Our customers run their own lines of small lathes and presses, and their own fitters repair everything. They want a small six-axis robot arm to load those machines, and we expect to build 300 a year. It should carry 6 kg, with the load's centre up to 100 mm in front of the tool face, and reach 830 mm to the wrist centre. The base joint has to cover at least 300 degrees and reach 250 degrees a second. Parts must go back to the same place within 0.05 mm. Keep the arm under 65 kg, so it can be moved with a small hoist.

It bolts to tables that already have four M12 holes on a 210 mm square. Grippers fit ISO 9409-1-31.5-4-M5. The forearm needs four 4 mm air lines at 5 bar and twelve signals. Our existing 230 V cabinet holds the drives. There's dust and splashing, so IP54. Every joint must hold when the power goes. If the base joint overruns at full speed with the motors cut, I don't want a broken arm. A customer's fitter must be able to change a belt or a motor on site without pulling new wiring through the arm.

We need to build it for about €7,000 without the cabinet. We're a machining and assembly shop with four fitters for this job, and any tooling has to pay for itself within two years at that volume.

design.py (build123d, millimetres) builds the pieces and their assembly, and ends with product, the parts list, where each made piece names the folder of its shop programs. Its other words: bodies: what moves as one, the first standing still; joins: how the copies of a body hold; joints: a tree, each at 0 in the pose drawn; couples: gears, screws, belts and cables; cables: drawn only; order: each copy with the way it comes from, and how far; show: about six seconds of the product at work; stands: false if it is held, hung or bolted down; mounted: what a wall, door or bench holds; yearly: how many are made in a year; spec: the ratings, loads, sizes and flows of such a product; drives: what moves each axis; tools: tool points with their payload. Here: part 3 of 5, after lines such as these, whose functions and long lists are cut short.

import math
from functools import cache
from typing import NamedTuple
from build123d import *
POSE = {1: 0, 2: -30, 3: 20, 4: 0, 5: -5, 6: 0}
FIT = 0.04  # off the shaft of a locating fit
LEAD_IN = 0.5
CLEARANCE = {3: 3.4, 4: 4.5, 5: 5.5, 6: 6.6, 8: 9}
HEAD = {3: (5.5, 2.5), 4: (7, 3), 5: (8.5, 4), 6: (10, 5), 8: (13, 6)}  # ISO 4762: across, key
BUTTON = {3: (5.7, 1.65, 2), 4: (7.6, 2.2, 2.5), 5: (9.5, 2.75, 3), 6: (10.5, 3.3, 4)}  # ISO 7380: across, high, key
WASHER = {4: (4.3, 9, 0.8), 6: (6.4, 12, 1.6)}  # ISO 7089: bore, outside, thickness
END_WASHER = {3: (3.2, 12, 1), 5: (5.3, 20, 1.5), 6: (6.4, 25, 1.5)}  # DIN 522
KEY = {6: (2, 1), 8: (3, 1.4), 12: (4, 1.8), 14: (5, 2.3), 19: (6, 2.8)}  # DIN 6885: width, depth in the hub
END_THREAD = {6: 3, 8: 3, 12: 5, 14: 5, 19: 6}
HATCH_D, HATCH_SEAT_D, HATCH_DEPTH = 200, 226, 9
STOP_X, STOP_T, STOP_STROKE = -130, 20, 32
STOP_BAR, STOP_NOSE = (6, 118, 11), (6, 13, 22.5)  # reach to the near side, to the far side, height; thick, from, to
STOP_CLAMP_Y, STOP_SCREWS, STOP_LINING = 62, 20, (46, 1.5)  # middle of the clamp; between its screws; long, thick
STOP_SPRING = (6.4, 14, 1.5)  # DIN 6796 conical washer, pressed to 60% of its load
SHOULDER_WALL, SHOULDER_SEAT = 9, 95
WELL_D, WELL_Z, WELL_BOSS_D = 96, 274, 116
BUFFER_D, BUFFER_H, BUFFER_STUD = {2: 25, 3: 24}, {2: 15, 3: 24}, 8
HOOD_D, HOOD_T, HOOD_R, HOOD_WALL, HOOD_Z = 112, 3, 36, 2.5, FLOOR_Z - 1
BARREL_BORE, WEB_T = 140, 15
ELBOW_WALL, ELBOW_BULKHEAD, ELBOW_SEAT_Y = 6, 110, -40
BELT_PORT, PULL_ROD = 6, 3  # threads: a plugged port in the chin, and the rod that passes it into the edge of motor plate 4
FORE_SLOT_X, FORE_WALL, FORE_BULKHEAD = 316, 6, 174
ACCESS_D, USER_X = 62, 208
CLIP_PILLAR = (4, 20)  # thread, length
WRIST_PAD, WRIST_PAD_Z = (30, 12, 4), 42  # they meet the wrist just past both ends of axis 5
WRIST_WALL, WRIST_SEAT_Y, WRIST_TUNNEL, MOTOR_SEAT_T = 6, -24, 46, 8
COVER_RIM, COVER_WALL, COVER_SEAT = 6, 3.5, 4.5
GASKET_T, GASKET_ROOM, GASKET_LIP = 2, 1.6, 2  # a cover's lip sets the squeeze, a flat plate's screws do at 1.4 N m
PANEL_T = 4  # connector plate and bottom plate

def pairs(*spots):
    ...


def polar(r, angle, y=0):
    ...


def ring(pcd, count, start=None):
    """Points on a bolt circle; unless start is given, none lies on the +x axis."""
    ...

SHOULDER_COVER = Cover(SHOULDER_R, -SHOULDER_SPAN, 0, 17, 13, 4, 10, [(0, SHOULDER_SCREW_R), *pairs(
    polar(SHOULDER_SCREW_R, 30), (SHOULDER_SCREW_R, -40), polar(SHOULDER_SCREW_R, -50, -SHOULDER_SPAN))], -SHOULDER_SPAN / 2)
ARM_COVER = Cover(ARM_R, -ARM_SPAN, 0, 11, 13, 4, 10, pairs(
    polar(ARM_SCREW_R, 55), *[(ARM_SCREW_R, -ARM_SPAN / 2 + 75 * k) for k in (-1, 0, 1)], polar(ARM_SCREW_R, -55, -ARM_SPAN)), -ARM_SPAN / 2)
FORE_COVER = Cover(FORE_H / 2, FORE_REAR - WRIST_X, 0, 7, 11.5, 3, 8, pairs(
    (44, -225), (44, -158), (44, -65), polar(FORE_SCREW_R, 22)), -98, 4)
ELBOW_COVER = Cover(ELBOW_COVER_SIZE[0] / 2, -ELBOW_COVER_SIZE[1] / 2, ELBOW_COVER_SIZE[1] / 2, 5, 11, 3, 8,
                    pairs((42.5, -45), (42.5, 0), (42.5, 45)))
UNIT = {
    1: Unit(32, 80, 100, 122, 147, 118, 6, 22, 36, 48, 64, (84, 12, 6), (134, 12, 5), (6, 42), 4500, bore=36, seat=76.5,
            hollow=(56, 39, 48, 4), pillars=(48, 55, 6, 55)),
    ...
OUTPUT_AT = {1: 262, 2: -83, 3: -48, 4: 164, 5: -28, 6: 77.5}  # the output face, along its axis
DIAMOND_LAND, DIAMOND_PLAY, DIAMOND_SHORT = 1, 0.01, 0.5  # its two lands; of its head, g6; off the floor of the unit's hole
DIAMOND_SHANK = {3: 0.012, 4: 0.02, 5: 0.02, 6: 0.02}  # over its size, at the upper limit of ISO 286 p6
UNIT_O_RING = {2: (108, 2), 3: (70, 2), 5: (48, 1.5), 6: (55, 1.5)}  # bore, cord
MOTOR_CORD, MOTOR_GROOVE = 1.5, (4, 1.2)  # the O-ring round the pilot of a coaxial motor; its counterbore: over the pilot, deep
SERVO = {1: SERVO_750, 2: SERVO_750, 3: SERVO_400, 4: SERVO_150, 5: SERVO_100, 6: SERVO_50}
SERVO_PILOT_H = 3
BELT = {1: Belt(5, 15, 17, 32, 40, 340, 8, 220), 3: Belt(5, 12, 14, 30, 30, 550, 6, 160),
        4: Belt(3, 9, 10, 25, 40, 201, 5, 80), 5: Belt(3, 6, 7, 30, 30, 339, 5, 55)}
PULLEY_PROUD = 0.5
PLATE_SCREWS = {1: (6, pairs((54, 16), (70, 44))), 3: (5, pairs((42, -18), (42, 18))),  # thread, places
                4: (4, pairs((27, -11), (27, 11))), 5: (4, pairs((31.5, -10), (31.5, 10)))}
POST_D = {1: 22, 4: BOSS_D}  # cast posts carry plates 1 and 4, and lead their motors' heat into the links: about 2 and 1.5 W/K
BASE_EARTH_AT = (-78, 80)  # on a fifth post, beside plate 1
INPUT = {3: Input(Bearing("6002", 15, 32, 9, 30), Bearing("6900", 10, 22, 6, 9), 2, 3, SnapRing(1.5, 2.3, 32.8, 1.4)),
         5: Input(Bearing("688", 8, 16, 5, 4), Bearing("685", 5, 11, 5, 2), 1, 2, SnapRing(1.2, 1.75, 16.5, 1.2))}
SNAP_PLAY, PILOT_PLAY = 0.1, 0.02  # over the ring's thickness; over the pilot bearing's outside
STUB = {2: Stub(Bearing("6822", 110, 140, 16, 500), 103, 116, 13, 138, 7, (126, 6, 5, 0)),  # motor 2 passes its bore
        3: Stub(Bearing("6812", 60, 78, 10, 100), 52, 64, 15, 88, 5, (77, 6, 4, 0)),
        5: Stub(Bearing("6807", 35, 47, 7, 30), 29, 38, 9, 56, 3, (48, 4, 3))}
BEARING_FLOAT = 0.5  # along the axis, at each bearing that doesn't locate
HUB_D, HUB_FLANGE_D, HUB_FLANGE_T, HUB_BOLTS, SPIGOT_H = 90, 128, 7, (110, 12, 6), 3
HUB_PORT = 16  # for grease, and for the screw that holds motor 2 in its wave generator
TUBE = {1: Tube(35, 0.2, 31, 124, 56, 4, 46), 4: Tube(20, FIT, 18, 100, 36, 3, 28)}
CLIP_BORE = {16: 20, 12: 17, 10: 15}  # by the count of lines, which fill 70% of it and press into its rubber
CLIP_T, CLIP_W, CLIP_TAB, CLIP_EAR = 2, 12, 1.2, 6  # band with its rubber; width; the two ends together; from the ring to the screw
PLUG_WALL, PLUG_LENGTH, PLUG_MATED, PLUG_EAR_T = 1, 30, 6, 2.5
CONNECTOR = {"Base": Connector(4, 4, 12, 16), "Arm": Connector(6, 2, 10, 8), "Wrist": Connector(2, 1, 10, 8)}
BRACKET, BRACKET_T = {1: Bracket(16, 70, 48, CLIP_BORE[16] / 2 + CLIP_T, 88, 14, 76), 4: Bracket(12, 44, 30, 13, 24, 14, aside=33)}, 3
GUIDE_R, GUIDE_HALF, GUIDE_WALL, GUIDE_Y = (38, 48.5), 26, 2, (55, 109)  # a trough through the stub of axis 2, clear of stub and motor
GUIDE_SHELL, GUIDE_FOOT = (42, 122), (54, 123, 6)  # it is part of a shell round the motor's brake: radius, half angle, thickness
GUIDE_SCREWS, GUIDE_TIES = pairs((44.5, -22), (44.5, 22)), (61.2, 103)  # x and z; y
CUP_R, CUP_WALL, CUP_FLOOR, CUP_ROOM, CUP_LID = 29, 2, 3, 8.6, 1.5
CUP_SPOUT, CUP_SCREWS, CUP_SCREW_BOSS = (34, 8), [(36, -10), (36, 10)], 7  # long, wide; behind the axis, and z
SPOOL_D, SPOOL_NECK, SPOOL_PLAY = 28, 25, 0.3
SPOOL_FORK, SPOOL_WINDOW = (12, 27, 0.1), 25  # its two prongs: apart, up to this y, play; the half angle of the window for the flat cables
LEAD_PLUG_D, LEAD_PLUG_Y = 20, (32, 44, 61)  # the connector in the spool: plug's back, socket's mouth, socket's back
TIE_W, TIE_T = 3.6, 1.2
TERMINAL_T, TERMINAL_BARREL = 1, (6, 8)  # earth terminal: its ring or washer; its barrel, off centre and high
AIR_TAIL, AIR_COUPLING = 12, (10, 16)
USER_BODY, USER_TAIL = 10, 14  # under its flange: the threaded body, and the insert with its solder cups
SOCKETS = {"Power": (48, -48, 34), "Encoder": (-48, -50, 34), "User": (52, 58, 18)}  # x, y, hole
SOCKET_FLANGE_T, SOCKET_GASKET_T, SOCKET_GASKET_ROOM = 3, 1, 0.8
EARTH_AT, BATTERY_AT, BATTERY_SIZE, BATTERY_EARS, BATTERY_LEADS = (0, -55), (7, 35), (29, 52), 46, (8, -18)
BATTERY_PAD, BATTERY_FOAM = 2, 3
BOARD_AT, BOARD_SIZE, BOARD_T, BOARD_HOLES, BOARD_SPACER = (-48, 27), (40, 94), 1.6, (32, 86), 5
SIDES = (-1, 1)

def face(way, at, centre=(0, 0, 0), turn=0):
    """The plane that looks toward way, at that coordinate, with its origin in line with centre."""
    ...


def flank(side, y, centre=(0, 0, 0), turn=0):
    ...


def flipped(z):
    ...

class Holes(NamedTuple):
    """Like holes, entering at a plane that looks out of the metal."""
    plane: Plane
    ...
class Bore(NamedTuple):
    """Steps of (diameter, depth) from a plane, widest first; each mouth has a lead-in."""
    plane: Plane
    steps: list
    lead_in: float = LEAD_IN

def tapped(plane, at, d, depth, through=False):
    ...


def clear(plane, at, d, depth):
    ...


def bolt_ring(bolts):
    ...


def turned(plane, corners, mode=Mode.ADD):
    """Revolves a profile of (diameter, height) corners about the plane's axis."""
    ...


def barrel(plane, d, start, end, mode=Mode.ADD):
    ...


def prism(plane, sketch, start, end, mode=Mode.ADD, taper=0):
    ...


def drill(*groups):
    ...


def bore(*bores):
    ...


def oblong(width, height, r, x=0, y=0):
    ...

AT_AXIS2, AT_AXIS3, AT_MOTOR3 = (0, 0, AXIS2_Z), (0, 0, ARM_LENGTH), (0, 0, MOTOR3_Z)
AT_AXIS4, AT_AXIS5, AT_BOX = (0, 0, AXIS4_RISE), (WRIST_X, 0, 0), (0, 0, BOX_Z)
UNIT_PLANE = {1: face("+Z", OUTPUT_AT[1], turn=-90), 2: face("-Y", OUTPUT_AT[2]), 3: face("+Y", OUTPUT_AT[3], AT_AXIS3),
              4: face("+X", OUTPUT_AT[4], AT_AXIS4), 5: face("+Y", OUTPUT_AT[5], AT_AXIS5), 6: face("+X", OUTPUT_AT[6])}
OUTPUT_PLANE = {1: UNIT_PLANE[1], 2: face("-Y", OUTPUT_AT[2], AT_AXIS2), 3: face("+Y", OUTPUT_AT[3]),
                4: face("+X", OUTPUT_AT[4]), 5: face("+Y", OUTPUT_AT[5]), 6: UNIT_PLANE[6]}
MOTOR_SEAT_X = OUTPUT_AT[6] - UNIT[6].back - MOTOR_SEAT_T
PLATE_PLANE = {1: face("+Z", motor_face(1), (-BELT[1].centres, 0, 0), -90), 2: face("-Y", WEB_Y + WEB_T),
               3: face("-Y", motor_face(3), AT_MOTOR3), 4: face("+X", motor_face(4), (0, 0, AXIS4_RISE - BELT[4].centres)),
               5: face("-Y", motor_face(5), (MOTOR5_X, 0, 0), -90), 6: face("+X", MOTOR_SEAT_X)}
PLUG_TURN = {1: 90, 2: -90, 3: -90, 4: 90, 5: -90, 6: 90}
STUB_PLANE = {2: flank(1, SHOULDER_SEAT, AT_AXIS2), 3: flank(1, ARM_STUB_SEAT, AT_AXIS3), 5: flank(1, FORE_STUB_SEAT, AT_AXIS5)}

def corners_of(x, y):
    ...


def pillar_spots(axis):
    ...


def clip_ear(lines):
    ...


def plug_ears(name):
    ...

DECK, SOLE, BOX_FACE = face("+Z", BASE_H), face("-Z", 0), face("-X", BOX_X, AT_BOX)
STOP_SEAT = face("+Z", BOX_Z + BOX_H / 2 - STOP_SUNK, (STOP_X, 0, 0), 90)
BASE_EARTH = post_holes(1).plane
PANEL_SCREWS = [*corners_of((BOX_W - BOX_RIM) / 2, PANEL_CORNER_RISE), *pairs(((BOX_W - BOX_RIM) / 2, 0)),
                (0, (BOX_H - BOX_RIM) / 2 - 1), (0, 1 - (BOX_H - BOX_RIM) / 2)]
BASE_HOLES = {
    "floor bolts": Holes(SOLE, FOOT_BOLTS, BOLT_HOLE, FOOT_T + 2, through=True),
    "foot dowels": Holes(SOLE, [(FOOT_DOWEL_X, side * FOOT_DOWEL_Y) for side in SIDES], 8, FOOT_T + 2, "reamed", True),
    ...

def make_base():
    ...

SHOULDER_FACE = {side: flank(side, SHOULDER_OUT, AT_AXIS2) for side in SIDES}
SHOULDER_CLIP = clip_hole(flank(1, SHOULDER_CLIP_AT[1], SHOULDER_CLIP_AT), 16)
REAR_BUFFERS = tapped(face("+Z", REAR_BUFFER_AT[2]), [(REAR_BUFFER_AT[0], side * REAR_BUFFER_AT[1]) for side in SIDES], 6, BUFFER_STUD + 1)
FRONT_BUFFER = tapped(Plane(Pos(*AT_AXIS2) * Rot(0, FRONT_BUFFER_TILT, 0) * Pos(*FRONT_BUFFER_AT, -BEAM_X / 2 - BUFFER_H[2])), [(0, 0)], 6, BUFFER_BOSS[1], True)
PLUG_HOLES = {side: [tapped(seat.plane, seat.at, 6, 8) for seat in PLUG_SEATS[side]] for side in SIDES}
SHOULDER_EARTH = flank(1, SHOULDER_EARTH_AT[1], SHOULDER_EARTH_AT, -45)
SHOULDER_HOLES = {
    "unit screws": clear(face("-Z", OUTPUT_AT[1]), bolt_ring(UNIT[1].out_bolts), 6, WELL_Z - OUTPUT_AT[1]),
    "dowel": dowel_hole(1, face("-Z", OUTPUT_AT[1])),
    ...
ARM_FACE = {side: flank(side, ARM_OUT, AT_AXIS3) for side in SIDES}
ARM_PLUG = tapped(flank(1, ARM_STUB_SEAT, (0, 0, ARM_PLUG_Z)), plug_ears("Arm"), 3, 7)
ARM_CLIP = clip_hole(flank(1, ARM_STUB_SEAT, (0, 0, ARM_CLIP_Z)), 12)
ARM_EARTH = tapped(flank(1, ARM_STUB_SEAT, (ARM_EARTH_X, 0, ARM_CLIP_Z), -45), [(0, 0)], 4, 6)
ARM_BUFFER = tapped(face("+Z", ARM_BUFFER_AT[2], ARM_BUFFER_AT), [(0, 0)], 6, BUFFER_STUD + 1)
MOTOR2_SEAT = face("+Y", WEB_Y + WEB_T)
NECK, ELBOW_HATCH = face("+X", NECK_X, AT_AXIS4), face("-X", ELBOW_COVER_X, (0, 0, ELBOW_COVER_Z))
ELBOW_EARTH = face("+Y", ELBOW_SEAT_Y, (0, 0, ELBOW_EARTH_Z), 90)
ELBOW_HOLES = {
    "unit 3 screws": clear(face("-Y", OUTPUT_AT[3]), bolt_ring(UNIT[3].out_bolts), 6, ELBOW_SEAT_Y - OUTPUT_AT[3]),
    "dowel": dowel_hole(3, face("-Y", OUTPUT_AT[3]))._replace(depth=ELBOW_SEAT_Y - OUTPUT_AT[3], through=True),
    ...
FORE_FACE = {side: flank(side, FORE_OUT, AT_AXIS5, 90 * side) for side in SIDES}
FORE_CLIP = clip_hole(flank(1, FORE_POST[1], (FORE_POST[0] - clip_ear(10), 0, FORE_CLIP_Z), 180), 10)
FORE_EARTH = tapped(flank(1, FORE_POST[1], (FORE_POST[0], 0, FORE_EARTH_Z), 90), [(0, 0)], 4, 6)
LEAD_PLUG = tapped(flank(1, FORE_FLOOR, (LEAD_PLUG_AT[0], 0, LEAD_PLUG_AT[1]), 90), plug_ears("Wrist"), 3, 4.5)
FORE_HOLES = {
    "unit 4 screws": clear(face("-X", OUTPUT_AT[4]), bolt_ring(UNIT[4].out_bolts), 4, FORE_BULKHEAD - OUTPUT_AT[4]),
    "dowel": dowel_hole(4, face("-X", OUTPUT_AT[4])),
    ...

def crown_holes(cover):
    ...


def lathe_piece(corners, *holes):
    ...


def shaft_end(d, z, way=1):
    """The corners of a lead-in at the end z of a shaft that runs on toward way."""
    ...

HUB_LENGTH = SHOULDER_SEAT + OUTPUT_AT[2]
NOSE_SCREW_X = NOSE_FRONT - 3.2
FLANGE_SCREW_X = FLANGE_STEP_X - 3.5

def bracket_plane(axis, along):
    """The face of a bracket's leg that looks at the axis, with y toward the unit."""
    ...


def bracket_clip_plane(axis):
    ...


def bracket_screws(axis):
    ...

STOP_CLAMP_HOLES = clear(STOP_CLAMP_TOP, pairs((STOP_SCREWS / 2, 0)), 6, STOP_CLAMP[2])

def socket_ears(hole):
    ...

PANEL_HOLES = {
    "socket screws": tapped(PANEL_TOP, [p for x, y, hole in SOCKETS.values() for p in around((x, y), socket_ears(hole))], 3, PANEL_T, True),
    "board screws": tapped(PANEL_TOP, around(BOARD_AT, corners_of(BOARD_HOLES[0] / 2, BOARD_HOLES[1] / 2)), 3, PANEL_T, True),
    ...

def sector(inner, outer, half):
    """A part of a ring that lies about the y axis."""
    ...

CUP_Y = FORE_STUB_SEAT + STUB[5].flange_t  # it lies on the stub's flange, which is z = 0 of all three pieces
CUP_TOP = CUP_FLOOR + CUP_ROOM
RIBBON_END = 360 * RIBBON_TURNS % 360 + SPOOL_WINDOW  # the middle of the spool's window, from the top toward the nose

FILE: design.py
def make_cassette_spool():
    """It turns with the wrist: its neck passes the stub, and two prongs straddle the brake of motor 6, with flats that key on the stator's back."""
    (apart, root, play), hole, brake = SPOOL_FORK, LEAD_PLUG_D + 0.2, SERVO[6].frame - 8 + 2 * SPOOL_PLAY
    low, top, flat = CUP_FLOOR + SPOOL_PLAY, CUP_TOP - SPOOL_PLAY, MOTOR_SEAT_X - SERVO[6].stator - play
    with BuildPart() as spool:
        turned(Plane.XY, [(hole, -CUP_Y), (SPOOL_NECK, -CUP_Y), (SPOOL_NECK, low), (SPOOL_D, low), (SPOOL_D, top), (hole, top)])
        with BuildSketch(Plane.XY.offset(-CUP_Y)):
            Circle(SPOOL_D / 2)
            with Locations((-flat / 2, 0)):
                Rectangle(flat, SPOOL_D, mode=Mode.SUBTRACT)
            Rectangle(SPOOL_D, apart)
        extrude(amount=root, mode=Mode.SUBTRACT)
        barrel(face("+X", 0, (0, 0, -CUP_Y)), brake, -SPOOL_NECK, SPOOL_NECK, Mode.SUBTRACT)
        prism(face("+Z", 0, turn=RIBBON_END), sector(hole / 2 - 1, SPOOL_D, SPOOL_WINDOW), low, top, Mode.SUBTRACT)
    return spool.part


# ================================================================ bought: strain wave units, all
def washer_profile(hole, d, t):
    return [(hole, 0), (d, 0), (d, t), (hole, t)]


def keyed_bore(d, start, end):
    width, depth = KEY[d]
    barrel(Plane.XY, d, start, end, Mode.SUBTRACT)
    prism(Plane.XY, oblong(d / 2 + depth, width, 0, (d / 2 + depth) / 2), start, end, Mode.SUBTRACT)


def unit_output_holes(axis):
    unit = UNIT[axis]
    return tapped(Plane.XY, bolt_ring(unit.out_bolts), unit.out_bolts[2], min(2 * unit.out_bolts[2], unit.race - 5))


def unit_pillar_holes(axis):
    return [tapped(flipped(-UNIT[axis].end), pillar_spots(axis), UNIT[axis].pillars[2], 2 * UNIT[axis].pillars[2])] if UNIT[axis].pillars else []


def unit_input_holes(axis):
    unit = UNIT[axis]
    if unit.hollow:
        return [tapped(flipped(-unit.seat), ring(unit.hollow[2], 4), unit.hollow[3], 2 * unit.hollow[3] - 1)]
    end = END_THREAD.get(unit.shaft)
    return [tapped(flipped(-unit.seat - BELT[axis].face + PULLEY_PROUD), [(0, 0)], end, 2.5 * end)] if end else []

def unit_layout(unit):
    """Pitch diameter and tooth width of the cup; half diagonal and depth of the rollers; section of the seal."""
    roller = min(4, 0.45 * (unit.body - unit.output) / 2, (unit.race - unit.stand) / 3.8)
    return 2.5 * unit.size, 0.45 * unit.size, roller, unit.race - roller - 1, 0.7 * roller


def sleeve_d(unit):
    """The outside of a hollow input shaft."""
    return unit.bore + 8


def unit_housing(axis):
    """The rigid toothed ring with its bolt flange, and the outer race of the output bearing."""
    unit = UNIT[axis]
    _, teeth, roller, deep, seal = unit_layout(unit)
    race, mesh = unit.output + 0.1, unit.back - unit.recess - teeth - 1
    outside = shaft_end(unit.body - FIT, -unit.stand, -1) + ([(unit.body - FIT, -unit.front), (unit.flange - FIT, -unit.front)] if unit.flange > unit.body else [])
    pilot = [(unit.pilot - FIT, -unit.back), *shaft_end(unit.pilot - FIT, -unit.end)[::-1]] if unit.pilot else []
    cap = [(sleeve_d(unit) + 0.1, -unit.end), (sleeve_d(unit) + 0.1, -unit.back), (unit.ring_bore, -unit.back)] if unit.hollow else [(unit.ring_bore, -unit.end)]
    with BuildPart() as housing:
        turned(Plane.XY, [*outside, (unit.flange - FIT, -unit.back), *pilot, *cap,
                          (unit.ring_bore, -mesh), (race, -mesh), (race, -deep - roller), (race + 2 * roller, -deep), (race, -deep + roller),
                          (race, -unit.stand - seal), (unit.output + 2 * seal, -unit.stand - seal), (unit.output + 2 * seal, -unit.stand)])
        drill(clear(Plane.XY.offset(-unit.front), bolt_ring(unit.bolts), unit.bolts[2], unit.back - unit.front), *unit_pillar_holes(axis))
        if axis in UNIT_O_RING:
            d, cord = UNIT_O_RING[axis]
            turned(Plane.XY.offset(-unit.back), washer_profile(d - 0.3 * cord, d + 2.4 * cord, 0.8 * cord), Mode.SUBTRACT)
    return housing.part


def unit_flexspline(axis):
    """The flexible cup, with the output flange that is the bearing's inner race."""
    unit = UNIT[axis]
    pitch, teeth, roller, deep, _ = unit_layout(unit)
    out, mouth = unit.output - FIT, unit.back - unit.recess - 0.5
    with BuildPart() as cup:
        turned(Plane.XY, [*([(unit.bore, -LEAD_IN), (unit.bore + 2 * LEAD_IN, 0)] if unit.bore else [(0, 0)]), *shaft_end(out, 0, -1),
                          (out, -deep + roller), (out - 2 * roller, -deep), (out, -deep - roller), (out, -unit.race),
                          (pitch, -unit.race), (pitch, teeth - mouth), (pitch + 1, teeth - mouth), (pitch + 1, -mouth), (pitch - 1, -mouth),
                          (pitch - 1, -unit.race), (unit.bore, -unit.race)])
        drill(unit_output_holes(axis), Holes(Plane.XY, [(0, unit.dowel[1])], unit.dowel[0], unit.dowel[0], "flat"))
        if axis in INPUT:
            pilot = INPUT[axis].pilot
            bore(Bore(flipped(-unit.race), [(pilot.outer + PILOT_PLAY, pilot.width + BEARING_FLOAT)], 0.3))
    return cup.part


def unit_rollers(axis):
    """The envelope of the crossed rollers."""
    _, _, roller, deep, _ = unit_layout(UNIT[axis])
    d, r = UNIT[axis].output + 0.03, roller - 0.04
    return lathe_piece([(d - 2 * r, -deep), (d, -deep - r), (d + 2 * r, -deep), (d, -deep + r)])


def unit_seal(axis):
    unit = UNIT[axis]
    seal, top = unit_layout(unit)[4], -unit.stand
    lip, rim = unit.output - FIT, unit.output + 2 * seal
    return lathe_piece([(lip, top), (rim, top), (rim, top - seal), (rim - 0.7 * seal, top - seal), (rim - 0.7 * seal, top - 0.35 * seal),
                        (lip + 0.7 * seal, top - 0.35 * seal), (lip + 0.3 * seal, top - 0.9 * seal), (lip, top - 0.9 * seal)])


def shaft_key(d, start, end):
    width, depth = KEY[d]
    prism(Plane.XY, oblong(d / 2 + depth - 0.3, width - 0.02, 0, (d / 2 + depth - 0.3) / 2), start, end)


def motor_tip(axis):
    """How far under the output face the shaft of a coaxial motor ends."""
    return UNIT[axis].back + (WEB_T if axis == 2 else MOTOR_SEAT_T) - SERVO[axis].reach


HUB_WEB = 2


def unit_wave_generator(axis):
    """The oval cam in its thin ball bearing, with its hub or input shaft."""
    # The teeth, and the sealed bearings of a hollow input shaft, are part of the unit as sold
    unit = UNIT[axis]
    pitch, teeth = unit_layout(unit)[:2]
    low, major = unit.recess - unit.back + 1, (pitch - 1.1) / 2
    with BuildPart() as cam:
        with BuildSketch(Plane.XY.offset(low)):
            Ellipse(major, 0.98 * major)
        extrude(amount=0.85 * teeth)
        for z in (low, low + 0.7 * teeth):
            turned(Plane.XY.offset(z), washer_profile(0.78 * pitch, 0.89 * pitch, 0.15 * teeth), Mode.SUBTRACT)
        if unit.hollow:
            collar, spigot = unit.hollow[:2]
            turned(Plane.XY, [(0, -unit.race - 1), (sleeve_d(unit), -unit.race - 1), (sleeve_d(unit), -unit.end - 1), (collar, -unit.end - 1),
                              (collar, -unit.seat), (spigot - FIT, -unit.seat), (spigot - FIT, -unit.seat - 2), (0, -unit.seat - 2)])
            barrel(Plane.XY, unit.bore, -unit.seat - 2, 0, Mode.SUBTRACT)
        elif unit.shaft:
            (outer, pilot, *_), end = INPUT[axis], -unit.seat - BELT[axis].face + PULLEY_PROUD
            tip, collar, body = pilot.width - unit.race, math.floor(2 * pilot.lands[0]) / 2, math.floor(outer.lands[0])
            (dish, deep), neck = INPUT[axis].collar, low - 1 - outer.width + 0.3  # the journal ends inside its ring, which the pulley's hub clamps
            barrel(Plane.XY, dish + 2, low, low + deep, Mode.SUBTRACT)
            turned(Plane.XY, [(0, tip), *shaft_end(pilot.journal, tip, -1), (pilot.journal, -unit.race), (collar, -unit.race), (collar, -unit.race - 1),
                              (body, -unit.race - 1), (body, low - 1), (outer.journal, low - 1), (outer.journal, neck + 0.3), (outer.inner - 0.6, neck),
                              (unit.shaft - 0.02, neck), *shaft_end(unit.shaft - 0.02, end)[::-1], (0, end)])
            shaft_key(unit.shaft, end + 1, -unit.seat - 1)
        else:
            shaft, tip = SERVO[axis].shaft, -motor_tip(axis)
            barrel(Plane.XY, 1.9 * shaft, -unit.end - 1, tip + HUB_WEB)
            keyed_bore(shaft, -unit.end - 1, tip)
            drill(clear(Plane.XY.offset(tip + HUB_WEB), [(0, 0)], END_THREAD[shaft], HUB_WEB))
        drill(*unit_input_holes(axis))
    return cam.part


# ================================================================ bought: servos, all
def servo_shaft_hole(servo):
    d = END_THREAD[servo.shaft]
    return tapped(Plane.XY.offset(servo.reach), [(0, 0)], d, 2.5 * d)


def servo_plugs(servo):
    """The middles of the power and the encoder plug, and their size."""
    z = -servo.stator - servo.brake - servo.encoder / 2 + 1
    return [Vector(0.35 * servo.frame, side * 0.17 * servo.frame, z) for side in SIDES], Vector(0.24 * servo.frame, 0.24 * servo.frame, servo.encoder - 2)


@cache
def servo_stator(servo):
    journal = servo.shaft + 5.1
    with BuildPart() as stator:
        with BuildSketch():
            Rectangle(servo.frame, servo.frame)
            Circle(servo.pcd / 2 + CLEARANCE[servo.screw] / 2 + 2, mode=Mode.INTERSECT)
        extrude(amount=-servo.stator)
        with BuildSketch(Plane.XY.offset(-servo.flange)):
            with PolarLocations(servo.pcd / 2 + 5, 4, 45):
                SlotCenterToCenter(10, HEAD[servo.screw][0] + 1)
        extrude(amount=-servo.stator, mode=Mode.SUBTRACT)
        barrel(Plane.XY, servo.pilot - FIT, 0, SERVO_PILOT_H)
        turned(Plane.XY, [(0, SERVO_PILOT_H), (journal, SERVO_PILOT_H), (journal, -servo.flange - 4), (0.5 * servo.frame + 1, -servo.flange - 4), (0.5 * servo.frame + 1, 6 - servo.stator),
                          (servo.shaft + 0.1, 6 - servo.stator), (servo.shaft + 0.1, -servo.stator), (0, -servo.stator)], Mode.SUBTRACT)
        drill(clear(Plane.XY, ring(servo.pcd, 4), servo.screw, servo.flange))
    return stator.part


@cache
def servo_rotor(servo):
    """Shaft, magnets, brake disc and code disc."""
    drum, journal, disc, code = 0.5 * servo.frame, servo.shaft + 5, -servo.stator - 3, -servo.stator - servo.brake - 4
    with BuildPart() as rotor:
        turned(Plane.XY, [(0, servo.reach), *shaft_end(servo.shaft - 0.02, servo.reach, -1), (servo.shaft - 0.02, servo.shoulder), (journal, servo.shoulder),
                          (journal, -servo.flange - 5), (drum, -servo.flange - 5), (drum, 7 - servo.stator), (servo.shaft, 7 - servo.stator),
                          (servo.shaft, disc), (0.65 * servo.frame, disc), (0.65 * servo.frame, disc - 3), (servo.shaft, disc - 3),
                          (servo.shaft, code), (0.35 * servo.frame, code), (0.35 * servo.frame, code - 1.5), (0, code - 1.5)])
        shaft_key(servo.shaft, servo.shoulder + 3, servo.reach - 1)
        drill(servo_shaft_hole(servo))
    return rotor.part


@cache
def servo_brake(servo):
    top, room = -servo.stator, 0.65 * servo.frame + 1
    return lathe_piece([(room, top), (servo.frame - 8, top), (servo.frame - 8, top - servo.brake), (servo.shaft + 1, top - servo.brake),
                        (servo.shaft + 1, top - 6.2), (room, top - 6.2)])


@cache
def servo_encoder(servo):
    top, (spots, size) = -servo.stator - servo.brake, servo_plugs(servo)
    with BuildPart() as encoder:
        barrel(Plane.XY, 0.62 * servo.frame, top - servo.encoder, top)
        with Locations(*spots):
            Box(*size)
        barrel(Plane.XY, 0.42 * servo.frame, top - 8, top, Mode.SUBTRACT)
    return encoder.part


# ================================================================ bought: small parts
@cache
def cap_screw(d, length):
    """ISO 4762."""
    across, key = HEAD[d]
    with BuildPart() as screw:
        turned(Plane.XY, [(0, -length), (0.8 * d, -length), (d, 0.12 * d - length), (d, 0), (across, 0), (across, 0.9 * d), (0.9 * across, d), (0, d)])
        with BuildSketch(Plane.XY.offset(d)):
            RegularPolygon(key / 2, 6, major_radius=False)
        extrude(amount=-0.55 * d, mode=Mode.SUBTRACT)
    return screw.part


@cache
def button_screw(d, length):
    """ISO 7380."""
    across, high, key = BUTTON[d]
    with BuildPart() as screw:
        turned(Plane.XY, [(0, -length), (0.8 * d, -length), (d, 0.12 * d - length), (d, 0), (across, 0), (across, 0.15 * high),
                          (0.85 * across, 0.55 * high), (0.45 * across, high), (0, high)])
        with BuildSketch(Plane.XY.offset(high)):
            RegularPolygon(key / 2, 6, major_radius=False)
        extrude(amount=-0.7 * high, mode=Mode.SUBTRACT)
    return screw.part


@cache
def set_screw(d, length):
    """ISO 4026."""
    with BuildPart() as screw:
        turned(Plane.XY, [(0, -length), (0.8 * d, -length), (d, 0.12 * d - length), (d, 0), (0, 0)])
        with BuildSketch():
            RegularPolygon(d / 4, 6, major_radius=False)
        extrude(amount=-0.4 * length, mode=Mode.SUBTRACT)
    return screw.part


def diamond_pin(d):
    """Two diameters long. Its head is relieved to two lands, which lie along x, across the line to the pilot."""
    head, shank, neck = d - DIAMOND_PLAY, d + DIAMOND_SHANK[d], d - DIAMOND_SHORT
    with BuildPart() as pin:
        turned(Plane.XY, [(0, 0), (0.8 * d, 0), (head, 0.1 * d), (head, neck), (0, neck)])
        with BuildSketch() as flanks:
            Polygon(*[(side * x, side * y) for side in SIDES for x, y in ((d / 2, -DIAMOND_LAND / 2), (d / 2, DIAMOND_LAND / 2), (0, 0.4 * d))], align=None)
        extrude(flanks.sketch, neck, dir=(0, 0, 1), mode=Mode.INTERSECT)
        turned(Plane.XY, [(0, neck), (shank, neck), (shank, 1.9 * d), (0.8 * d, 2 * d), (0, 2 * d)])
    return pin.part


def bearing_ring(bearing, outer):
    """A ball bearing with two rubber lips. Those on the stubs close the harness side of their joints."""
    # Balls and seals are drawn in one with the outer ring
    (shoulder, land), (_, d, across, w, _) = bearing.lands, bearing
    race, c = [(shoulder, 0.3 * w), (shoulder - 0.1 * w, 0.5 * w), (shoulder, 0.7 * w)], min(0.3, w / 30)
    if not outer:
        return lathe_piece([(d, c), (d + 2 * c, 0), (shoulder, 0), *race, (shoulder, w), (d + 2 * c, w), (d, w - c)])
    return lathe_piece([(shoulder + 0.1, 0.4), (land, 0.4), (land, 0), (across - 2 * c, 0), (across, c), (across, w - c), (across - 2 * c, w),
                        (land, w), (land, w - 0.4), (shoulder + 0.1, w - 0.4), *[(d + 0.1, z) for d, z in race[::-1]]])


def washer(hole, d, t):
    return lathe_piece(washer_profile(hole, d, t))


def snap_ring(axis):
    """As it lies in its groove, with the gap that lets it in."""
    t, wide, groove, _ = INPUT[axis].snap
    with BuildPart() as snap:
        turned(Plane.XY, washer_profile(groove - 2 * wide, groove, t))
        prism(Plane.XY, oblong(groove, 0.2 * groove, 0, groove / 2), 0, t, Mode.SUBTRACT)
    return snap.part


def o_ring(d, cord):
    with BuildPart() as seal:
        Torus((d + cord) / 2, cord / 2)
    return seal.part


def toothed_rim(belt, teeth, start):
    """The toothed part of a GT pulley."""
    r, profile = belt.outside(teeth) / 2, belt.profile
    with BuildSketch() as rim:
        Circle(r)
        with PolarLocations(r - profile.tooth + 2 * profile.r, teeth):
            SlotCenterToCenter(2 * profile.r, 2 * profile.r, mode=Mode.SUBTRACT)
    prism(Plane.XY, rim.sketch, start, start + belt.face)


def end_washer(shaft):
    return END_WASHER[END_THREAD[shaft]]


def motor_pulley(axis):
    """A flanged pulley with a hub. The washer of the end screw lies inside its outer flange."""
    belt, servo = BELT[axis], SERVO[axis]
    length, t = servo.reach + PULLEY_PROUD - servo.shoulder, belt.profile.flange
    lip = round(belt.outside(belt.small) + 2 * belt.profile.lip)
    with BuildPart() as pulley:
        toothed_rim(belt, belt.small, length - belt.face)
        barrel(Plane.XY, 2 * servo.shaft, 0, length)
        barrel(Plane.XY, lip, length - belt.face - t, length - belt.face)
        turned(Plane.XY.offset(length), washer_profile(end_washer(servo.shaft)[1] + 2, lip, t))
        keyed_bore(servo.shaft, 0, length)
        bore(Bore(flipped(0), [(servo.shaft, length)]))
    return pulley.part


def pulley_hub(axis):
    """The hub by which a keyed pulley bears on the inner ring of the cover's bearing: across, long."""
    unit, bearing = UNIT[axis], INPUT[axis].cover
    return math.floor(bearing.lands[0]), unit.seat - unit.back + unit.recess - bearing.width


def driven_pulley(axis):
    """A pulley without flanges, whose chamfered rim leads the belt on."""
    belt, unit = BELT[axis], UNIT[axis]
    d, lead = belt.outside(belt.large) + 0.1, LEAD_IN
    with BuildPart() as pulley:
        toothed_rim(belt, belt.large, 0)
        turned(Plane.XY, [(0, 0), (d, 0), (d, belt.face - lead), (d - 4 * lead, belt.face), (0, belt.face)], Mode.INTERSECT)
        if unit.hollow:
            bore(Bore(flipped(0), [(unit.hollow[1], belt.face)], 0.3))
            drill(clear(Plane.XY.offset(belt.face), ring(unit.hollow[2], 4), unit.hollow[3], belt.face))
        else:
            hub, length = pulley_hub(axis)
            barrel(Plane.XY, hub, -length, 0)
            bore(Bore(flipped(-length), [(unit.shaft, belt.face)], 0.3))
            keyed_bore(unit.shaft, -length, belt.face)
    return pulley.part


def timing_belt(axis):
    """The belt round both pulleys."""
    # Its teeth are drawn on the free spans only
    belt, profile = BELT[axis], BELT[axis].profile
    small, large, back = belt.outside(belt.small) / 2, belt.outside(belt.large) / 2, profile.back
    lean = -math.degrees(math.asin((large - small) / belt.centres))
    with BuildPart() as loop:
        with BuildSketch():
            for grow, mode in ((back, Mode.ADD), (0, Mode.SUBTRACT)):
                a, b = polar(small + grow, lean), polar(large + grow, lean, belt.centres)
                with BuildLine():
                    Line(a, b)
                    ThreePointArc(b, (0, belt.centres + large + grow), (-b[0], b[1]))
                    Line((-b[0], b[1]), (-a[0], a[1]))
                    ThreePointArc((-a[0], a[1]), (0, -small - grow), a)
                make_face(mode=mode)
            free = math.sqrt(2 * profile.tooth * large) + belt.pitch / 2
            for k in range(int((belt.centres - 2 * free) / belt.pitch) + 1):
                x, y, _ = Vector(small - profile.tooth + profile.r, free + k * belt.pitch).rotate(Axis.Z, lean)
                with Locations(*pairs((x, y))):
                    Circle(profile.r)
        extrude(amount=belt.width)
    return loop.part


def pillar_threads(d, length):
    return tapped(face("-Z", 0), [(0, 0)], d, 2.5 * d), (d, length, length + 1.5 * d)


def pillar(d, length):
    """A hexagon standoff, male and female."""
    hole, (_, _, end) = pillar_threads(d, length)
    with BuildPart() as standoff:
        with BuildSketch():
            RegularPolygon(HEAD[d][0] / 2, 6, major_radius=False)
        extrude(amount=length)
        barrel(Plane.XY, d, length, end)
        drill(hole)
    return standoff.part


def panel_socket(hole):
    """A keyed circular socket with a square flange."""
    with BuildPart() as socket:
        prism(Plane.XY, oblong(hole + 8, hole + 8, 3), 0, SOCKET_FLANGE_T)
        barrel(Plane.XY, hole, -PANEL_T - 8, SOCKET_FLANGE_T)
        barrel(Plane.XY, hole - 1, 0, 16)
        barrel(Plane.XY, hole - 5, 6, 16, Mode.SUBTRACT)
        prism(Plane.XY, oblong(2, 3, 0, 0, hole / 2 - 3), 6, 14)
        with BuildSketch(Plane.XY.offset(6)):
            with HexLocations(0.065 * hole, 5, 4):
                Circle(0.02 * hole + 0.2)
        extrude(amount=6)
        drill(clear(Plane.XY.offset(SOCKET_FLANGE_T), socket_ears(hole), 3, SOCKET_FLANGE_T))
    return socket.part


def socket_gasket(hole):
    with BuildPart() as gasket:
        prism(Plane.XY, oblong(hole + 8, hole + 8, 3), -SOCKET_GASKET_T, 0)
        barrel(Plane.XY, hole, -SOCKET_GASKET_T, 0, Mode.SUBTRACT)
        drill(clear(Plane.XY, socket_ears(hole), 3, SOCKET_GASKET_T))
    return gasket.part


def air_fitting(thread, d, height):
    """A push-in fitting for 4 mm tube, with a long thread. From M10 on, a second tube pushes into the thread's end."""
    end = -AIR_TAIL
    passage = [(4, end), (4, -2), (2.5, -2)] if thread >= 10 else [(2.5, end)]
    with BuildPart() as fitting:
        turned(Plane.XY, [(0, end), (thread, end), (thread, 0), (0.82 * d, 0), (0.82 * d, height - 2.5), (0.6 * d, height - 2.5), (0.6 * d, height - 1.5),
                          (d, height - 1.5), (d, height), (0, height)])
        with BuildSketch():
            RegularPolygon(0.49 * d, 6)
        extrude(amount=0.35 * height)
        turned(Plane.XY, [(0, end), *passage, (2.5, 3), (4, 3), (4, height), (0, height)], Mode.SUBTRACT)
    return fitting.part


AIR_COUPLING_THREAD = tapped(Plane.XY, [(0, 0)], 6, 5)


def air_coupling():
    """A push-in fitting with a female thread, which seals on the end of an air outlet."""
    (d, length), deep = AIR_COUPLING, AIR_COUPLING_THREAD.depth
    return lathe_piece([(6, 0), (d, 0), (d, 2 - length), (0.7 * d, 2 - length), (0.7 * d, -length), (4, -length), (4, -deep - 2), (2.5, -deep - 2), (2.5, -deep), (6, -deep)])


USER_THREAD = tapped(Plane.XY.offset(2.5), [(0, 0)], 12, 8)


def user_socket():
    """IEC 61076-2-101, female: the plug's M12 x 1 nut screws into the body, round the keyed insert."""
    top, floor = USER_THREAD.plane.origin.Z, USER_THREAD.plane.origin.Z - USER_THREAD.depth
    with BuildPart() as socket:
        turned(Plane.XY, [(0, -USER_TAIL), (8, -USER_TAIL), (8, -USER_BODY), (16, -USER_BODY), (16, 0), (20, 0),
                          (20, top - 1), (18, top), (12, top), (12, floor), (8, floor), (8, top), (0, top)])
        prism(Plane.XY, oblong(2, 1.5, 0, 4), floor, top, Mode.SUBTRACT)
    return socket.part


def port_plug():
    """DIN 908, with a sealing ring in its collar."""
    with BuildPart() as plug:
        turned(Plane.XY, [(0, -12), *shaft_end(HUB_PORT, -12), (HUB_PORT, 0), (HUB_PORT + 5, 0), (HUB_PORT + 5, 3), (0, 3)])
        with BuildSketch(Plane.XY.offset(3)):
            RegularPolygon(4, 6, major_radius=False)
        extrude(amount=-7.5, mode=Mode.SUBTRACT)
    return plug.part


def access_plug():
    """A blanking grommet with a lip on each side of the wall; its neck is larger than the cast hole at its widest."""
    d, wall = ACCESS_D, FORE_WALL
    return lathe_piece([(0, 1.5), (d + 6, 1.5), (d + 6, 0), (d + 1.6, 0), (d + 1.6, -wall), (d + 4, -wall), (d - 1, -wall - 3), (d - 6, -wall - 3), (d - 6, -1), (0, -1)])


def shoulder_buffer():
    """A cylindrical buffer on a threaded stud."""
    with BuildPart() as rubber:
        barrel(Plane.XY, BUFFER_D[2], 0, BUFFER_H[2])
        fillet(rubber.edges().sort_by(Axis.Z)[-1], 1)
        barrel(Plane.XY, 6, -BUFFER_STUD, 0)
    return rubber.part


def elbow_buffer():
    """A domed buffer on a threaded stud."""
    r, high = BUFFER_D[3] / 2, BUFFER_H[3]
    with BuildPart() as dome:
        with BuildSketch(Plane.XZ):
            with Locations((0, high - r)):
                Circle(r)
            Rectangle(r, high - r, align=Align.MIN)
            Rectangle(r, high, align=Align.MIN, mode=Mode.INTERSECT)
        revolve()
        barrel(Plane.XY, 6, -BUFFER_STUD, 0)
    return dome.part


def wrist_pad():
    with BuildPart() as pad:
        prism(Plane.XY, oblong(*WRIST_PAD[:2], 2), 0, WRIST_PAD[2])
    return pad.part


def harness_clip(lines):
    """DIN 3016-1: a steel band in a rubber lining, drawn shut by its screw. The lines run along y, over the origin."""
    r = CLIP_BORE[lines] / 2
    with BuildPart() as clip:
        barrel(face("+Y", 0, (0, 0, r + CLIP_T)), 2 * (r + CLIP_T), -CLIP_W / 2, CLIP_W / 2)
        prism(Plane.XY, oblong(clip_ear(lines) + 5, CLIP_W - 3, 3, (clip_ear(lines) + 5) / 2), 0, CLIP_TAB)
        barrel(face("+Y", 0, (0, 0, r + CLIP_T)), 2 * r, -CLIP_W, CLIP_W, Mode.SUBTRACT)
        drill(clear(Plane.XY.offset(CLIP_TAB), [(clip_ear(lines), 0)], 4, CLIP_TAB))
    return clip.part


def plug_section(name, wall=0):
    columns, rows, cell, _ = CONNECTOR[name]
    return oblong(columns * cell + 2 * wall, rows * cell + 2 * wall, 1 + wall, 0, PLUG_WALL + rows * cell / 2)


def plug_latch(name, play, high, mode):
    """The catch on top of the plug, or its window in the socket."""
    prism(Plane.XY.offset(PLUG_WALL + CONNECTOR[name].rows * CONNECTOR[name].cell), oblong(6 + play, 2 + play, 0), 0, high, mode)


def harness_socket(name):
    """The half of a modular connector that is screwed down. The lines run along y."""
    with BuildPart() as socket:
        prism(face("+Y", 0), plug_section(name, PLUG_WALL), -PLUG_LENGTH / 2, PLUG_MATED / 2)
        prism(Plane.XY, oblong(2 * plug_ears(name)[1][0] + 8, 8, 3, 0, -PLUG_MATED), 0, PLUG_EAR_T)
        prism(face("+Y", 0), plug_section(name, 0.1), -PLUG_MATED / 2, PLUG_MATED, Mode.SUBTRACT)
        plug_latch(name, 0.1, PLUG_WALL, Mode.SUBTRACT)
        drill(clear(Plane.XY.offset(PLUG_EAR_T), plug_ears(name), 3, PLUG_EAR_T))
    return socket.part


def harness_plug(name):
    """The other half: keyed, latching modules, which come apart to pass belts, tubes and stubs."""
    # The modules are drawn as one block
    with BuildPart() as plug:
        prism(face("+Y", 0), plug_section(name), -PLUG_MATED / 2, PLUG_LENGTH / 2)
        plug_latch(name, 0, 0.6, Mode.ADD)
    return plug.part


def cable_tie(outline):
    with BuildPart() as tie:
        with BuildSketch():
            offset(outline, TIE_T)
            add(outline, mode=Mode.SUBTRACT)
        extrude(amount=TIE_W)
    return tie.part


def outer_tie_outline():
    """Round the guide's trough, and round the two lines of motor 2, which lie under its floor."""
    x, y = polar(GUIDE_R[0], 90 - GUIDE_HALF)
    with BuildSketch() as outline:
        with BuildLine():
            rim = [polar(GUIDE_R[1], 90 + k * GUIDE_HALF) for k in (-1, 0, 1)]
            ThreePointArc(*rim)
            Polyline(rim[2], (-x, y), (-6, y - 1.8), (6, y - 1.8), (x, y), rim[0])
        make_face()
    return outline.sketch


def lead_socket():
    """The half of a round, keyed connector that is potted in the spool, with the flat cables soldered to its back."""
    _, mouth, back = [y - CUP_Y for y in LEAD_PLUG_Y]
    return lathe_piece([(0, back), (LEAD_PLUG_D, back), (LEAD_PLUG_D, mouth), (LEAD_PLUG_D - 3.9, mouth), (LEAD_PLUG_D - 3.9, mouth + PLUG_MATED), (0, mouth + PLUG_MATED)])


def lead_plug():
    """The other half, on the leads of motor 6."""
    back, mouth, _ = [y - CUP_Y for y in LEAD_PLUG_Y]
    return lathe_piece([(0, back), (LEAD_PLUG_D - 1, back), (LEAD_PLUG_D - 1, mouth), (LEAD_PLUG_D - 4, mouth), (LEAD_PLUG_D - 4, mouth + PLUG_MATED), (0, mouth + PLUG_MATED)])


LEAD_Y, LEAD_Z = 17.5, 5.5  # where the two leads of motor 6 lie on its brake


def lead_tie_outline():
    r, top = SERVO[6].frame / 2 - 4, LEAD_Y + 2.25
    with BuildSketch() as outline:
        with BuildLine():
            ThreePointArc(polar(r, 50), (-r, 0), polar(r, -50))
            Polyline(polar(r, -50), (top, -LEAD_Z - 1), (top, LEAD_Z + 1), polar(r, 50))
        make_face()
    return outline.sketch


def end_bush():
    """It is bonded on the free end of the elbow's tube with toughened acrylic adhesive on a primer, and rounds its mouth."""
    tube, r = TUBE[4], 2.5
    with BuildPart() as bush:
        turned(Plane.XY, [(tube.bore, 0), (tube.bore, -2 * r), (tube.bore + 4 * r + 1, -2 * r), (tube.bore + 4 * r + 1, 0), (tube.d + 3, 0), (tube.d + 3, 6),
                          (tube.d + 0.1, 6), (tube.d + 0.1, 0)])
        fillet(bush.edges().group_by(Axis.Z)[0], r)
    return bush.part


def earth_terminal():
    """A ring terminal whose barrel stands up."""
    off, high = TERMINAL_BARREL
    with BuildPart() as terminal:
        turned(Plane.XY, washer_profile(4.3, 9, TERMINAL_T))
        prism(Plane.XY, oblong(3, 3, 0, off - 1.5), 0, TERMINAL_T)
        barrel(Plane.XY.shift_origin((off, 0, 0)), 3.6, 0, high)
    return terminal.part


def battery_pack():
    """Four AA cells in a sleeve."""
    wide, length = BATTERY_SIZE
    with BuildPart() as pack:
        prism(Plane.XZ, oblong(wide, wide, 7, 0, BATTERY_PAD + wide / 2), -length / 2, length / 2)
    return pack.part


def battery_pad():
    with BuildPart() as pad:
        prism(Plane.XY, oblong(*BATTERY_SIZE, 0), 0, BATTERY_FOAM)
    return pad.part


def battery_box():
    """A flanged box, open toward the plate that it is screwed to."""
    wide, length = BATTERY_SIZE
    high = wide + BATTERY_PAD
    with BuildPart() as box:
        prism(Plane.XY, oblong(BATTERY_EARS + 10, 12, 3), 0, 2)
        prism(Plane.XY, oblong(wide + 4, length + 4, 2), 0, high + 2)
        prism(Plane.XY, oblong(wide + 0.2, length + 0.2, 0), 0, high, Mode.SUBTRACT)
        drill(clear(Plane.XY.offset(2), pairs((BATTERY_EARS / 2, 0)), 3, 2), clear(Plane.XY.offset(high + 2), [BATTERY_LEADS], 6, 2))
    return box.part


# ================================================================ places
SHOULDER = Rot(0, 0, POSE[1])
ARM = SHOULDER * Pos(*AT_AXIS2) * Rot(0, POSE[2], 0)
ELBOW = ARM * Pos(*AT_AXIS3) * Rot(0, POSE[3], 0)
FORE = ELBOW * Pos(*AT_AXIS4) * Rot(POSE[4], 0, 0)
WRIST = FORE * Pos(*AT_AXIS5) * Rot(0, POSE[5], 0)
LINK = {"base": Location(), "shoulder": SHOULDER, "upper arm": ARM, "elbow": ELBOW, "forearm": FORE, "wrist": WRIST,
        "flange": WRIST * Rot(POSE[6], 0, 0)}
CARRIER = {1: "base", 2: "upper arm", 3: "upper arm", 4: "elbow", 5: "forearm", 6: "wrist"}  # holds motor and unit
DRIVEN = {1: "shoulder", 2: "shoulder", 3: "elbow", 4: "forearm", 5: "wrist", 6: "flange"}  # holds the unit's output
STUB_LINK = {2: "shoulder", 3: "upper arm", 5: "forearm"}


def spots(place, at, z=0, flip=False):
    return [place * Pos(x, y, z) * Rot(180 * flip, 0, 0) for x, y in at]


def in_link(link, holes, grip=0):
    return [LINK[link] * place for place in holes.places(grip)]


AT_UNIT = {n: LINK[CARRIER[n]] * UNIT_PLANE[n].location for n in UNIT}
AT_OUTPUT = {n: LINK[DRIVEN[n]] * OUTPUT_PLANE[n].location for n in UNIT}
AT_PLATE = {n: LINK[CARRIER[n]] * PLATE_PLANE[n].location for n in UNIT}
AT_SERVO = {n: AT_PLATE[n] * Rot(0, 0, PLUG_TURN[n]) for n in UNIT}
AT_CAM = {n: AT_UNIT[n] * Rot(0, 0, 0 if n in BELT else PLUG_TURN[n]) for n in UNIT}
AT_DOWEL = {n: AT_OUTPUT[n] * Pos(0, UNIT[n].dowel[1], DIAMOND_SHORT - UNIT[n].dowel[0]) for n in UNIT}
AT_PULLEY = {n: AT_UNIT[n] * Pos(0, 0, -UNIT[n].seat) * Rot(180, 0, 0) for n in BELT}
AT_CAP = {n: AT_SERVO[n] * Pos(0, 0, SERVO[n].reach + PULLEY_PROUD) for n in BELT}
AT_HUB = {n: AT_SERVO[n] * Pos(0, 0, SERVO[n].shoulder) for n in BELT}
AT_WASHER = {n: AT_PULLEY[n] * Pos(0, 0, BELT[n].face) for n in INPUT}
AT_INPUT = {n: AT_UNIT[n] * flipped(-UNIT[n].back).location for n in INPUT}
AT_INPUT_BEARING = {n: AT_INPUT[n] * Pos(0, 0, -UNIT[n].recess) for n in INPUT}
AT_SNAP_RING = {n: AT_INPUT_BEARING[n] * Pos(0, 0, -INPUT[n].snap.t) for n in INPUT}
AT_PILOT_BEARING = {n: AT_UNIT[n] * Pos(0, 0, -UNIT[n].race) for n in INPUT}
AT_BELT = {n: AT_PLATE[n] * Pos(0, 0, SERVO[n].reach + PULLEY_PROUD - (BELT[n].face + BELT[n].width) / 2) for n in BELT}
AT_PLATE_WASHERS = {n: spots(AT_PLATE[n], PLATE_SCREWS[n][1], 0, True) for n in POST_D}
AT_PILLARS = {n: spots(AT_UNIT[n], pillar_spots(n), -UNIT[n].end - UNIT[n].pillars[3]) for n in BRACKET}
AT_STUB = {n: LINK[STUB_LINK[n]] * STUB_PLANE[n].location for n in STUB}
AT_BEARING = {n: AT_STUB[n] * Pos(0, 0, -STUB[n].reach) for n in STUB}
AT_O_RING = {n: AT_UNIT[n] * Pos(0, 0, 0.4 * cord - UNIT[n].back) for n, (_, cord) in UNIT_O_RING.items()}
AT_MOTOR_RING = {n: AT_PLATE[n] * Pos(0, 0, MOTOR_GROOVE[1] / 2) for n in (2, 6)}
AT_DRIVE_HUB = SHOULDER * flank(-1, SHOULDER_SEAT, AT_AXIS2).location
AT_PORT = AT_DRIVE_HUB * Pos(0, 0, HUB_FLANGE_T)
AT_COVERS = {"Shoulder": [SHOULDER * SHOULDER_FACE[side].location for side in SIDES], "Arm": [ARM * ARM_FACE[side].location for side in SIDES],
             "Forearm": [FORE * FORE_FACE[side].location for side in SIDES], "Elbow": [ELBOW * ELBOW_HATCH.location]}
COVERS = {"Shoulder": ("shoulder", SHOULDER_COVER), "Arm": ("upper arm", ARM_COVER), "Forearm": ("forearm", FORE_COVER), "Elbow": ("elbow", ELBOW_COVER)}
AT_BRACKET = {n: AT_UNIT[n] * flipped(-UNIT[n].end - UNIT[n].pillars[3]).location * Rot(0, 0, 90) for n in BRACKET}
AT_GUIDE = ARM * face("+Y", GUIDE_Y[0]).location
GUIDE_PILLAR = (4, round(GUIDE_Y[0] - MOTOR2_SEAT.origin.Y))
AT_GUIDE_TIES = [AT_GUIDE * Pos(0, 0, y - GUIDE_Y[0]) for y in GUIDE_TIES]
AT_CUP, AT_SPOOL = AT_STUB[5] * Pos(0, 0, STUB[5].flange_t), WRIST * face("+Y", CUP_Y).location
AT_CLIP_PILLAR = in_link("forearm", FORE_CLIP, CLIP_PILLAR[1])[0] * Rot(180, 0, 0)
AT_LEAD_TIE = AT_SERVO[6] * Pos(0, 0, 1 - SERVO[6].stator - SERVO[6].brake)
CLIPS = {  # link, count of lines, place
    "base": ("base", 16, AT_BRACKET[1] * bracket_clip_plane(1).location),
    "shoulder": ("shoulder", 16, SHOULDER * SHOULDER_CLIP.plane.location),
    "upper arm": ("upper arm", 12, ARM * ARM_CLIP.plane.location),
    "elbow": ("elbow", 12, AT_BRACKET[4] * bracket_clip_plane(4).location),
    "forearm": ("forearm", 10, FORE * FORE_CLIP.plane.offset(CLIP_PILLAR[1]).location),
}
AT_CLIPS = {count: [place for _, lines, place in CLIPS.values() if lines == count] for count in CLIP_BORE}
AT_PLUG = {"Base": AT_BRACKET[1] * bracket_plane(1, BRACKET[1].plug).location, "Arm": ARM * ARM_PLUG.plane.location, "Wrist": FORE * LEAD_PLUG.plane.location}
PLUG_LINK = {"Base": "base", "Arm": "upper arm", "Wrist": "forearm"}

AT_PANEL = BOX_FACE.offset(GASKET_ROOM).location
AT_SOCKET = {name: AT_PANEL * Pos(x, y, PANEL_T + SOCKET_GASKET_ROOM) for name, (x, y, _) in SOCKETS.items()}
AT_BOARD = AT_PANEL * Pos(*BOARD_AT, -BOARD_SPACER) * Rot(0, 180, 0)
AT_BATTERY = AT_PANEL * Pos(*BATTERY_AT) * Rot(0, 180, 0) * Rot(0, 0, 90)
AT_NOSE = WRIST * face("+X", 0).location
AT_FLANGE = LINK["flange"] * face("+X", 0).location
AT_STOP = face("+X", STOP_X - STOP_T / 2, STOP_SEAT.offset(STOP_LINING[1]).origin).location
AT_LININGS = [STOP_SEAT.location * Pos(STOP_CLAMP_Y, 0, z) for z in (0, STOP_LINING[1] + STOP_BAR[2])]
AT_STOP_CLAMP = AT_LININGS[1] * Pos(0, 0, STOP_LINING[1])
AT_STOP_SPRINGS = [AT_STOP_CLAMP * place for place in STOP_CLAMP_HOLES.places()]
AT_BUFFERS = {2: [*in_link("shoulder", REAR_BUFFERS), *in_link("shoulder", FRONT_BUFFER)], 3: in_link("upper arm", ARM_BUFFER)}
AT_WRIST_PADS = spots(FORE * face("+X", FORE_SLOT_X).location, [(0, side * WRIST_PAD_Z) for side in SIDES])
AT_COUPLINGS = in_link("forearm", FORE_HOLES["air fittings"], AIR_COUPLING_THREAD.depth - AIR_TAIL)
AT_HATCH = SOLE.offset(GASKET_ROOM - HATCH_DEPTH).location
AT_TUBE = {1: SHOULDER * Pos(0, 0, WELL_Z), 4: FORE * face("+X", FORE_BULKHEAD, turn=180).location}
EARTHS = {  # link, place
    "plate": ("base", AT_PANEL * Pos(*EARTH_AT) * Rot(180, 0, 0)), "base": ("base", BASE_EARTH.location * Pos(*BASE_EARTH_AT) * Rot(0, 0, 90)),
    "shoulder": ("shoulder", SHOULDER * SHOULDER_EARTH.location), "upper arm": ("upper arm", ARM * ARM_EARTH.plane.location),
    "elbow": ("elbow", ELBOW * ELBOW_EARTH.location), "forearm": ("forearm", FORE * FORE_EARTH.plane.location),
}
AT_EARTH = [place for _, place in EARTHS.values()]
BOARD_SCREWS = corners_of(BOARD_HOLES[0] / 2, BOARD_HOLES[1] / 2)


def lifted(places, z):
    return [place * Pos(0, 0, z) for place in places]


def output_screws(axis, grip):
    return spots(AT_OUTPUT[axis], bolt_ring(UNIT[axis].out_bolts), grip)


def flange_screws(axis):
    unit = UNIT[axis]
    return spots(AT_INPUT[axis], bolt_ring(unit.bolts), INPUT[axis].flange) if axis in INPUT else spots(AT_UNIT[axis], bolt_ring(unit.bolts), -unit.front)


def motor_screws(axis):
    return spots(AT_SERVO[axis], ring(SERVO[axis].pcd, 4), -SERVO[axis].flange, True)


def stub_screws(axis):
    return spots(AT_STUB[axis], bolt_ring(STUB[axis].bolts), STUB[axis].flange_t)


def pulley_screws(axis):
    unit, width = UNIT[axis], BELT[axis].face
    return spots(AT_PULLEY[axis], ring(unit.hollow[2], 4), width) if unit.hollow else lifted([AT_WASHER[axis]], end_washer(unit.shaft)[2])


def cap_screws(axis):
    return lifted([AT_CAP[axis]], end_washer(SERVO[axis].shaft)[2])


def plate_screws(axis):
    d, at = PLATE_SCREWS[axis]
    return lifted(AT_PLATE_WASHERS[axis], WASHER[d][2]) if axis in POST_D else spots(AT_PLATE[axis], at, BELT[axis].plate)


def plug_screws(name):
    return spots(AT_PLUG[name], plug_ears(name), PLUG_EAR_T)


def cover_screws(name):
    return [p for place in AT_COVERS[name] for p in spots(place, COVERS[name][1].screws, COVER_SEAT)]


def crown_plugs(name):
    return [place * p for place in AT_COVERS[name] for p in crown_holes(COVERS[name][1]).places(-0.8)]


# Every screw, plug and fitting goes in with thread locker, which also seals the holes that are tapped through.
# Those of the hood and the battery box have an all-round nylon coating (DIN 267-28) instead, as the liquid would crack these plastics.
# The flanges of units, hub, stubs and nose are bedded in anaerobic sealant, a film too thin to be a piece
CAP, BUTTON_HEAD, GRUB = "ISO4762", "ISO7380", "ISO4026"
SCREWS = {  # name: body (or one for each place), standard, thread, length, places
    "Stop screw": ("base", BUTTON_HEAD, 6, 35, lifted(AT_STOP_SPRINGS, STOP_SPRING[2])),  # low heads: the lowered upper arm swings over them
    "Bottom plate screw": ("base", BUTTON_HEAD, 4, 12, BASE_HOLES["hatch screws"].places(GASKET_ROOM + PANEL_T)),
    "Connector plate screw": ("base", BUTTON_HEAD, 4, 12, spots(AT_PANEL, PANEL_SCREWS, PANEL_T)),
    "Socket screw": ("base", BUTTON_HEAD, 3, 8, spots(AT_PANEL, PANEL_HOLES["socket screws"].at, PANEL_T + SOCKET_GASKET_ROOM + SOCKET_FLANGE_T)),
    "Board screw": ("base", BUTTON_HEAD, 3, 10, spots(AT_BOARD, BOARD_SCREWS, BOARD_T)),
    "Battery screw": ("base", BUTTON_HEAD, 3, 6, spots(AT_BATTERY, pairs((BATTERY_EARS / 2, 0)), 2)),
    "Earth screw": ([link for link, _ in EARTHS.values()], BUTTON_HEAD, 4, 6, lifted(AT_EARTH, 2 * TERMINAL_T)),
    "Clip screw": ([link for link, *_ in CLIPS.values()], BUTTON_HEAD, 4, 8, [place * Pos(clip_ear(lines), 0, CLIP_TAB) for _, lines, place in CLIPS.values()]),
    **{f"{name} socket screw": (link, BUTTON_HEAD, 3, 6, plug_screws(name)) for name, link in PLUG_LINK.items()},
    "Unit 1 screw": ("base", CAP, 5, 20, flange_screws(1)),
    "Output 1 screw": ("shoulder", CAP, 6, 20, output_screws(1, WELL_Z - OUTPUT_AT[1])),
    "Motor 1 screw": ("base", CAP, 6, 16, motor_screws(1)),
    "Plate 1 screw": ("base", CAP, 6, 20, plate_screws(1)),
    "Bracket 1 screw": ("base", CAP, 6, 12, spots(AT_BRACKET[1], bracket_screws(1), BRACKET_T)),
    "Cap 1 screw": ("rotor 1", BUTTON_HEAD, 6, 16, cap_screws(1)),
    "Pulley 1 screw": ("input 1", CAP, 4, 22, pulley_screws(1)),
    "Tube 1 screw": ("shoulder", CAP, 3, 10, spots(AT_TUBE[1], TUBE[1].screws, TUBE[1].flange_t)),
    "Hood screw": ("shoulder", BUTTON_HEAD, 3, 8, in_link("shoulder", SHOULDER_HOLES["hood screws"], HOOD_T)),
    "Transport plug": ("shoulder", CAP, 6, 6, [p for side in SIDES for holes in PLUG_HOLES[side] for p in in_link("shoulder", holes)]),
    "Unit 2 screw": ("upper arm", CAP, 6, 25, flange_screws(2)),
    "Output 2 screw": ("shoulder", CAP, 8, 30, output_screws(2, HUB_LENGTH + HUB_FLANGE_T)),
    "Hub screw": ("shoulder", CAP, 6, 16, spots(AT_DRIVE_HUB, bolt_ring(HUB_BOLTS), HUB_FLANGE_T)),
    "Motor 2 screw": ("upper arm", CAP, 6, 20, motor_screws(2)),
    "Cam 2 screw": ("rotor 2", CAP, 6, 12, [AT_SERVO[2] * Pos(0, 0, SERVO[2].reach + HUB_WEB)]),
    "Stub 2 screw": ("shoulder", CAP, 5, 16, stub_screws(2)),
    "Guide screw": ("upper arm", BUTTON_HEAD, 4, 12, spots(AT_GUIDE, GUIDE_SCREWS, GUIDE_FOOT[2])),
    "Unit 3 screw": ("upper arm", CAP, 5, 25, flange_screws(3)),
    "Output 3 screw": ("elbow", CAP, 6, 16, output_screws(3, ELBOW_SEAT_Y - OUTPUT_AT[3])),
    "Motor 3 screw": ("upper arm", CAP, 5, 12, motor_screws(3)),
    "Plate 3 screw": ("upper arm", CAP, 5, 16, plate_screws(3)),
    "Cap 3 screw": ("rotor 3", BUTTON_HEAD, 5, 12, cap_screws(3)),
    "Pulley 3 screw": ("input 3", BUTTON_HEAD, 5, 12, pulley_screws(3)),
    "Stub 3 screw": ("upper arm", CAP, 4, 10, stub_screws(3)),
    "Unit 4 screw": ("elbow", CAP, 4, 16, flange_screws(4)),
    "Output 4 screw": ("forearm", CAP, 4, 16, output_screws(4, FORE_BULKHEAD - OUTPUT_AT[4])),
    "Motor 4 screw": ("elbow", CAP, 4, 10, motor_screws(4)),
    "Plate 4 screw": ("elbow", CAP, 4, 12, plate_screws(4)),
    "Belt port plug": ("elbow", GRUB, BELT_PORT, 6, in_link("elbow", ELBOW_HOLES["belt port"], -0.5)),
    "Bracket 4 screw": ("elbow", CAP, 4, 10, spots(AT_BRACKET[4], bracket_screws(4), BRACKET_T)),
    "Cap 4 screw": ("rotor 4", BUTTON_HEAD, 3, 8, cap_screws(4)),
    "Pulley 4 screw": ("input 4", CAP, 3, 14, pulley_screws(4)),
    "Tube 4 screw": ("forearm", BUTTON_HEAD, 3, 8, spots(AT_TUBE[4], TUBE[4].screws, TUBE[4].flange_t)),
    "Unit 5 screw": ("forearm", BUTTON_HEAD, 3, 16, flange_screws(5)),
    "Output 5 screw": ("wrist", CAP, 3, 8, output_screws(5, WRIST_SEAT_Y - OUTPUT_AT[5])),
    "Motor 5 screw": ("forearm", CAP, 4, 10, motor_screws(5)),
    "Plate 5 screw": ("forearm", CAP, 4, 12, plate_screws(5)),
    "Cap 5 screw": ("rotor 5", BUTTON_HEAD, 3, 8, cap_screws(5)),
    "Pulley 5 screw": ("input 5", BUTTON_HEAD, 3, 6, pulley_screws(5)),
    "Stub 5 screw": ("forearm", BUTTON_HEAD, 3, 8, stub_screws(5)),
    "Cassette screw": ("forearm", BUTTON_HEAD, 3, 12, spots(AT_CUP, CUP_SCREWS, CUP_FLOOR)),
    "Motor 6 screw": ("wrist", CAP, 4, 10, motor_screws(6)),
    "Cam 6 screw": ("rotor 6", CAP, 3, 8, [AT_SERVO[6] * Pos(0, 0, SERVO[6].reach + HUB_WEB)]),
    "Nose screw": ("wrist", CAP, 3, 35, spots(AT_NOSE, bolt_ring(UNIT[6].bolts), NOSE_SCREW_X)),
    "Flange screw": ("flange", CAP, 3, 8, output_screws(6, FLANGE_SCREW_X - OUTPUT_AT[6])),
    "Shoulder cover screw": ("shoulder", CAP, 4, 12, cover_screws("Shoulder")),
    "Arm cover screw": ("upper arm", CAP, 4, 12, cover_screws("Arm")),
    "Elbow cover screw": ("elbow", CAP, 3, 10, cover_screws("Elbow")),
    "Forearm cover screw": ("forearm", CAP, 3, 10, cover_screws("Forearm")),
    "Shoulder cover plug": ("shoulder", GRUB, 4, 5, crown_plugs("Shoulder")),
    "Arm cover plug": ("upper arm", GRUB, 4, 5, crown_plugs("Arm")),
    "Forearm cover plug": ("forearm", GRUB, 4, 3, crown_plugs("Forearm")),
}


def screws(name):
    _, standard, d, length, places = SCREWS[name]
    return copies({CAP: cap_screw, BUTTON_HEAD: button_screw, GRUB: set_screw}[standard](d, length), places)


def copies(piece, places):
    return [place * piece for place in places]


if __name__ == "__main__":
    assembly = Compound(children=[
        Location() * make_base(),  # Base-1
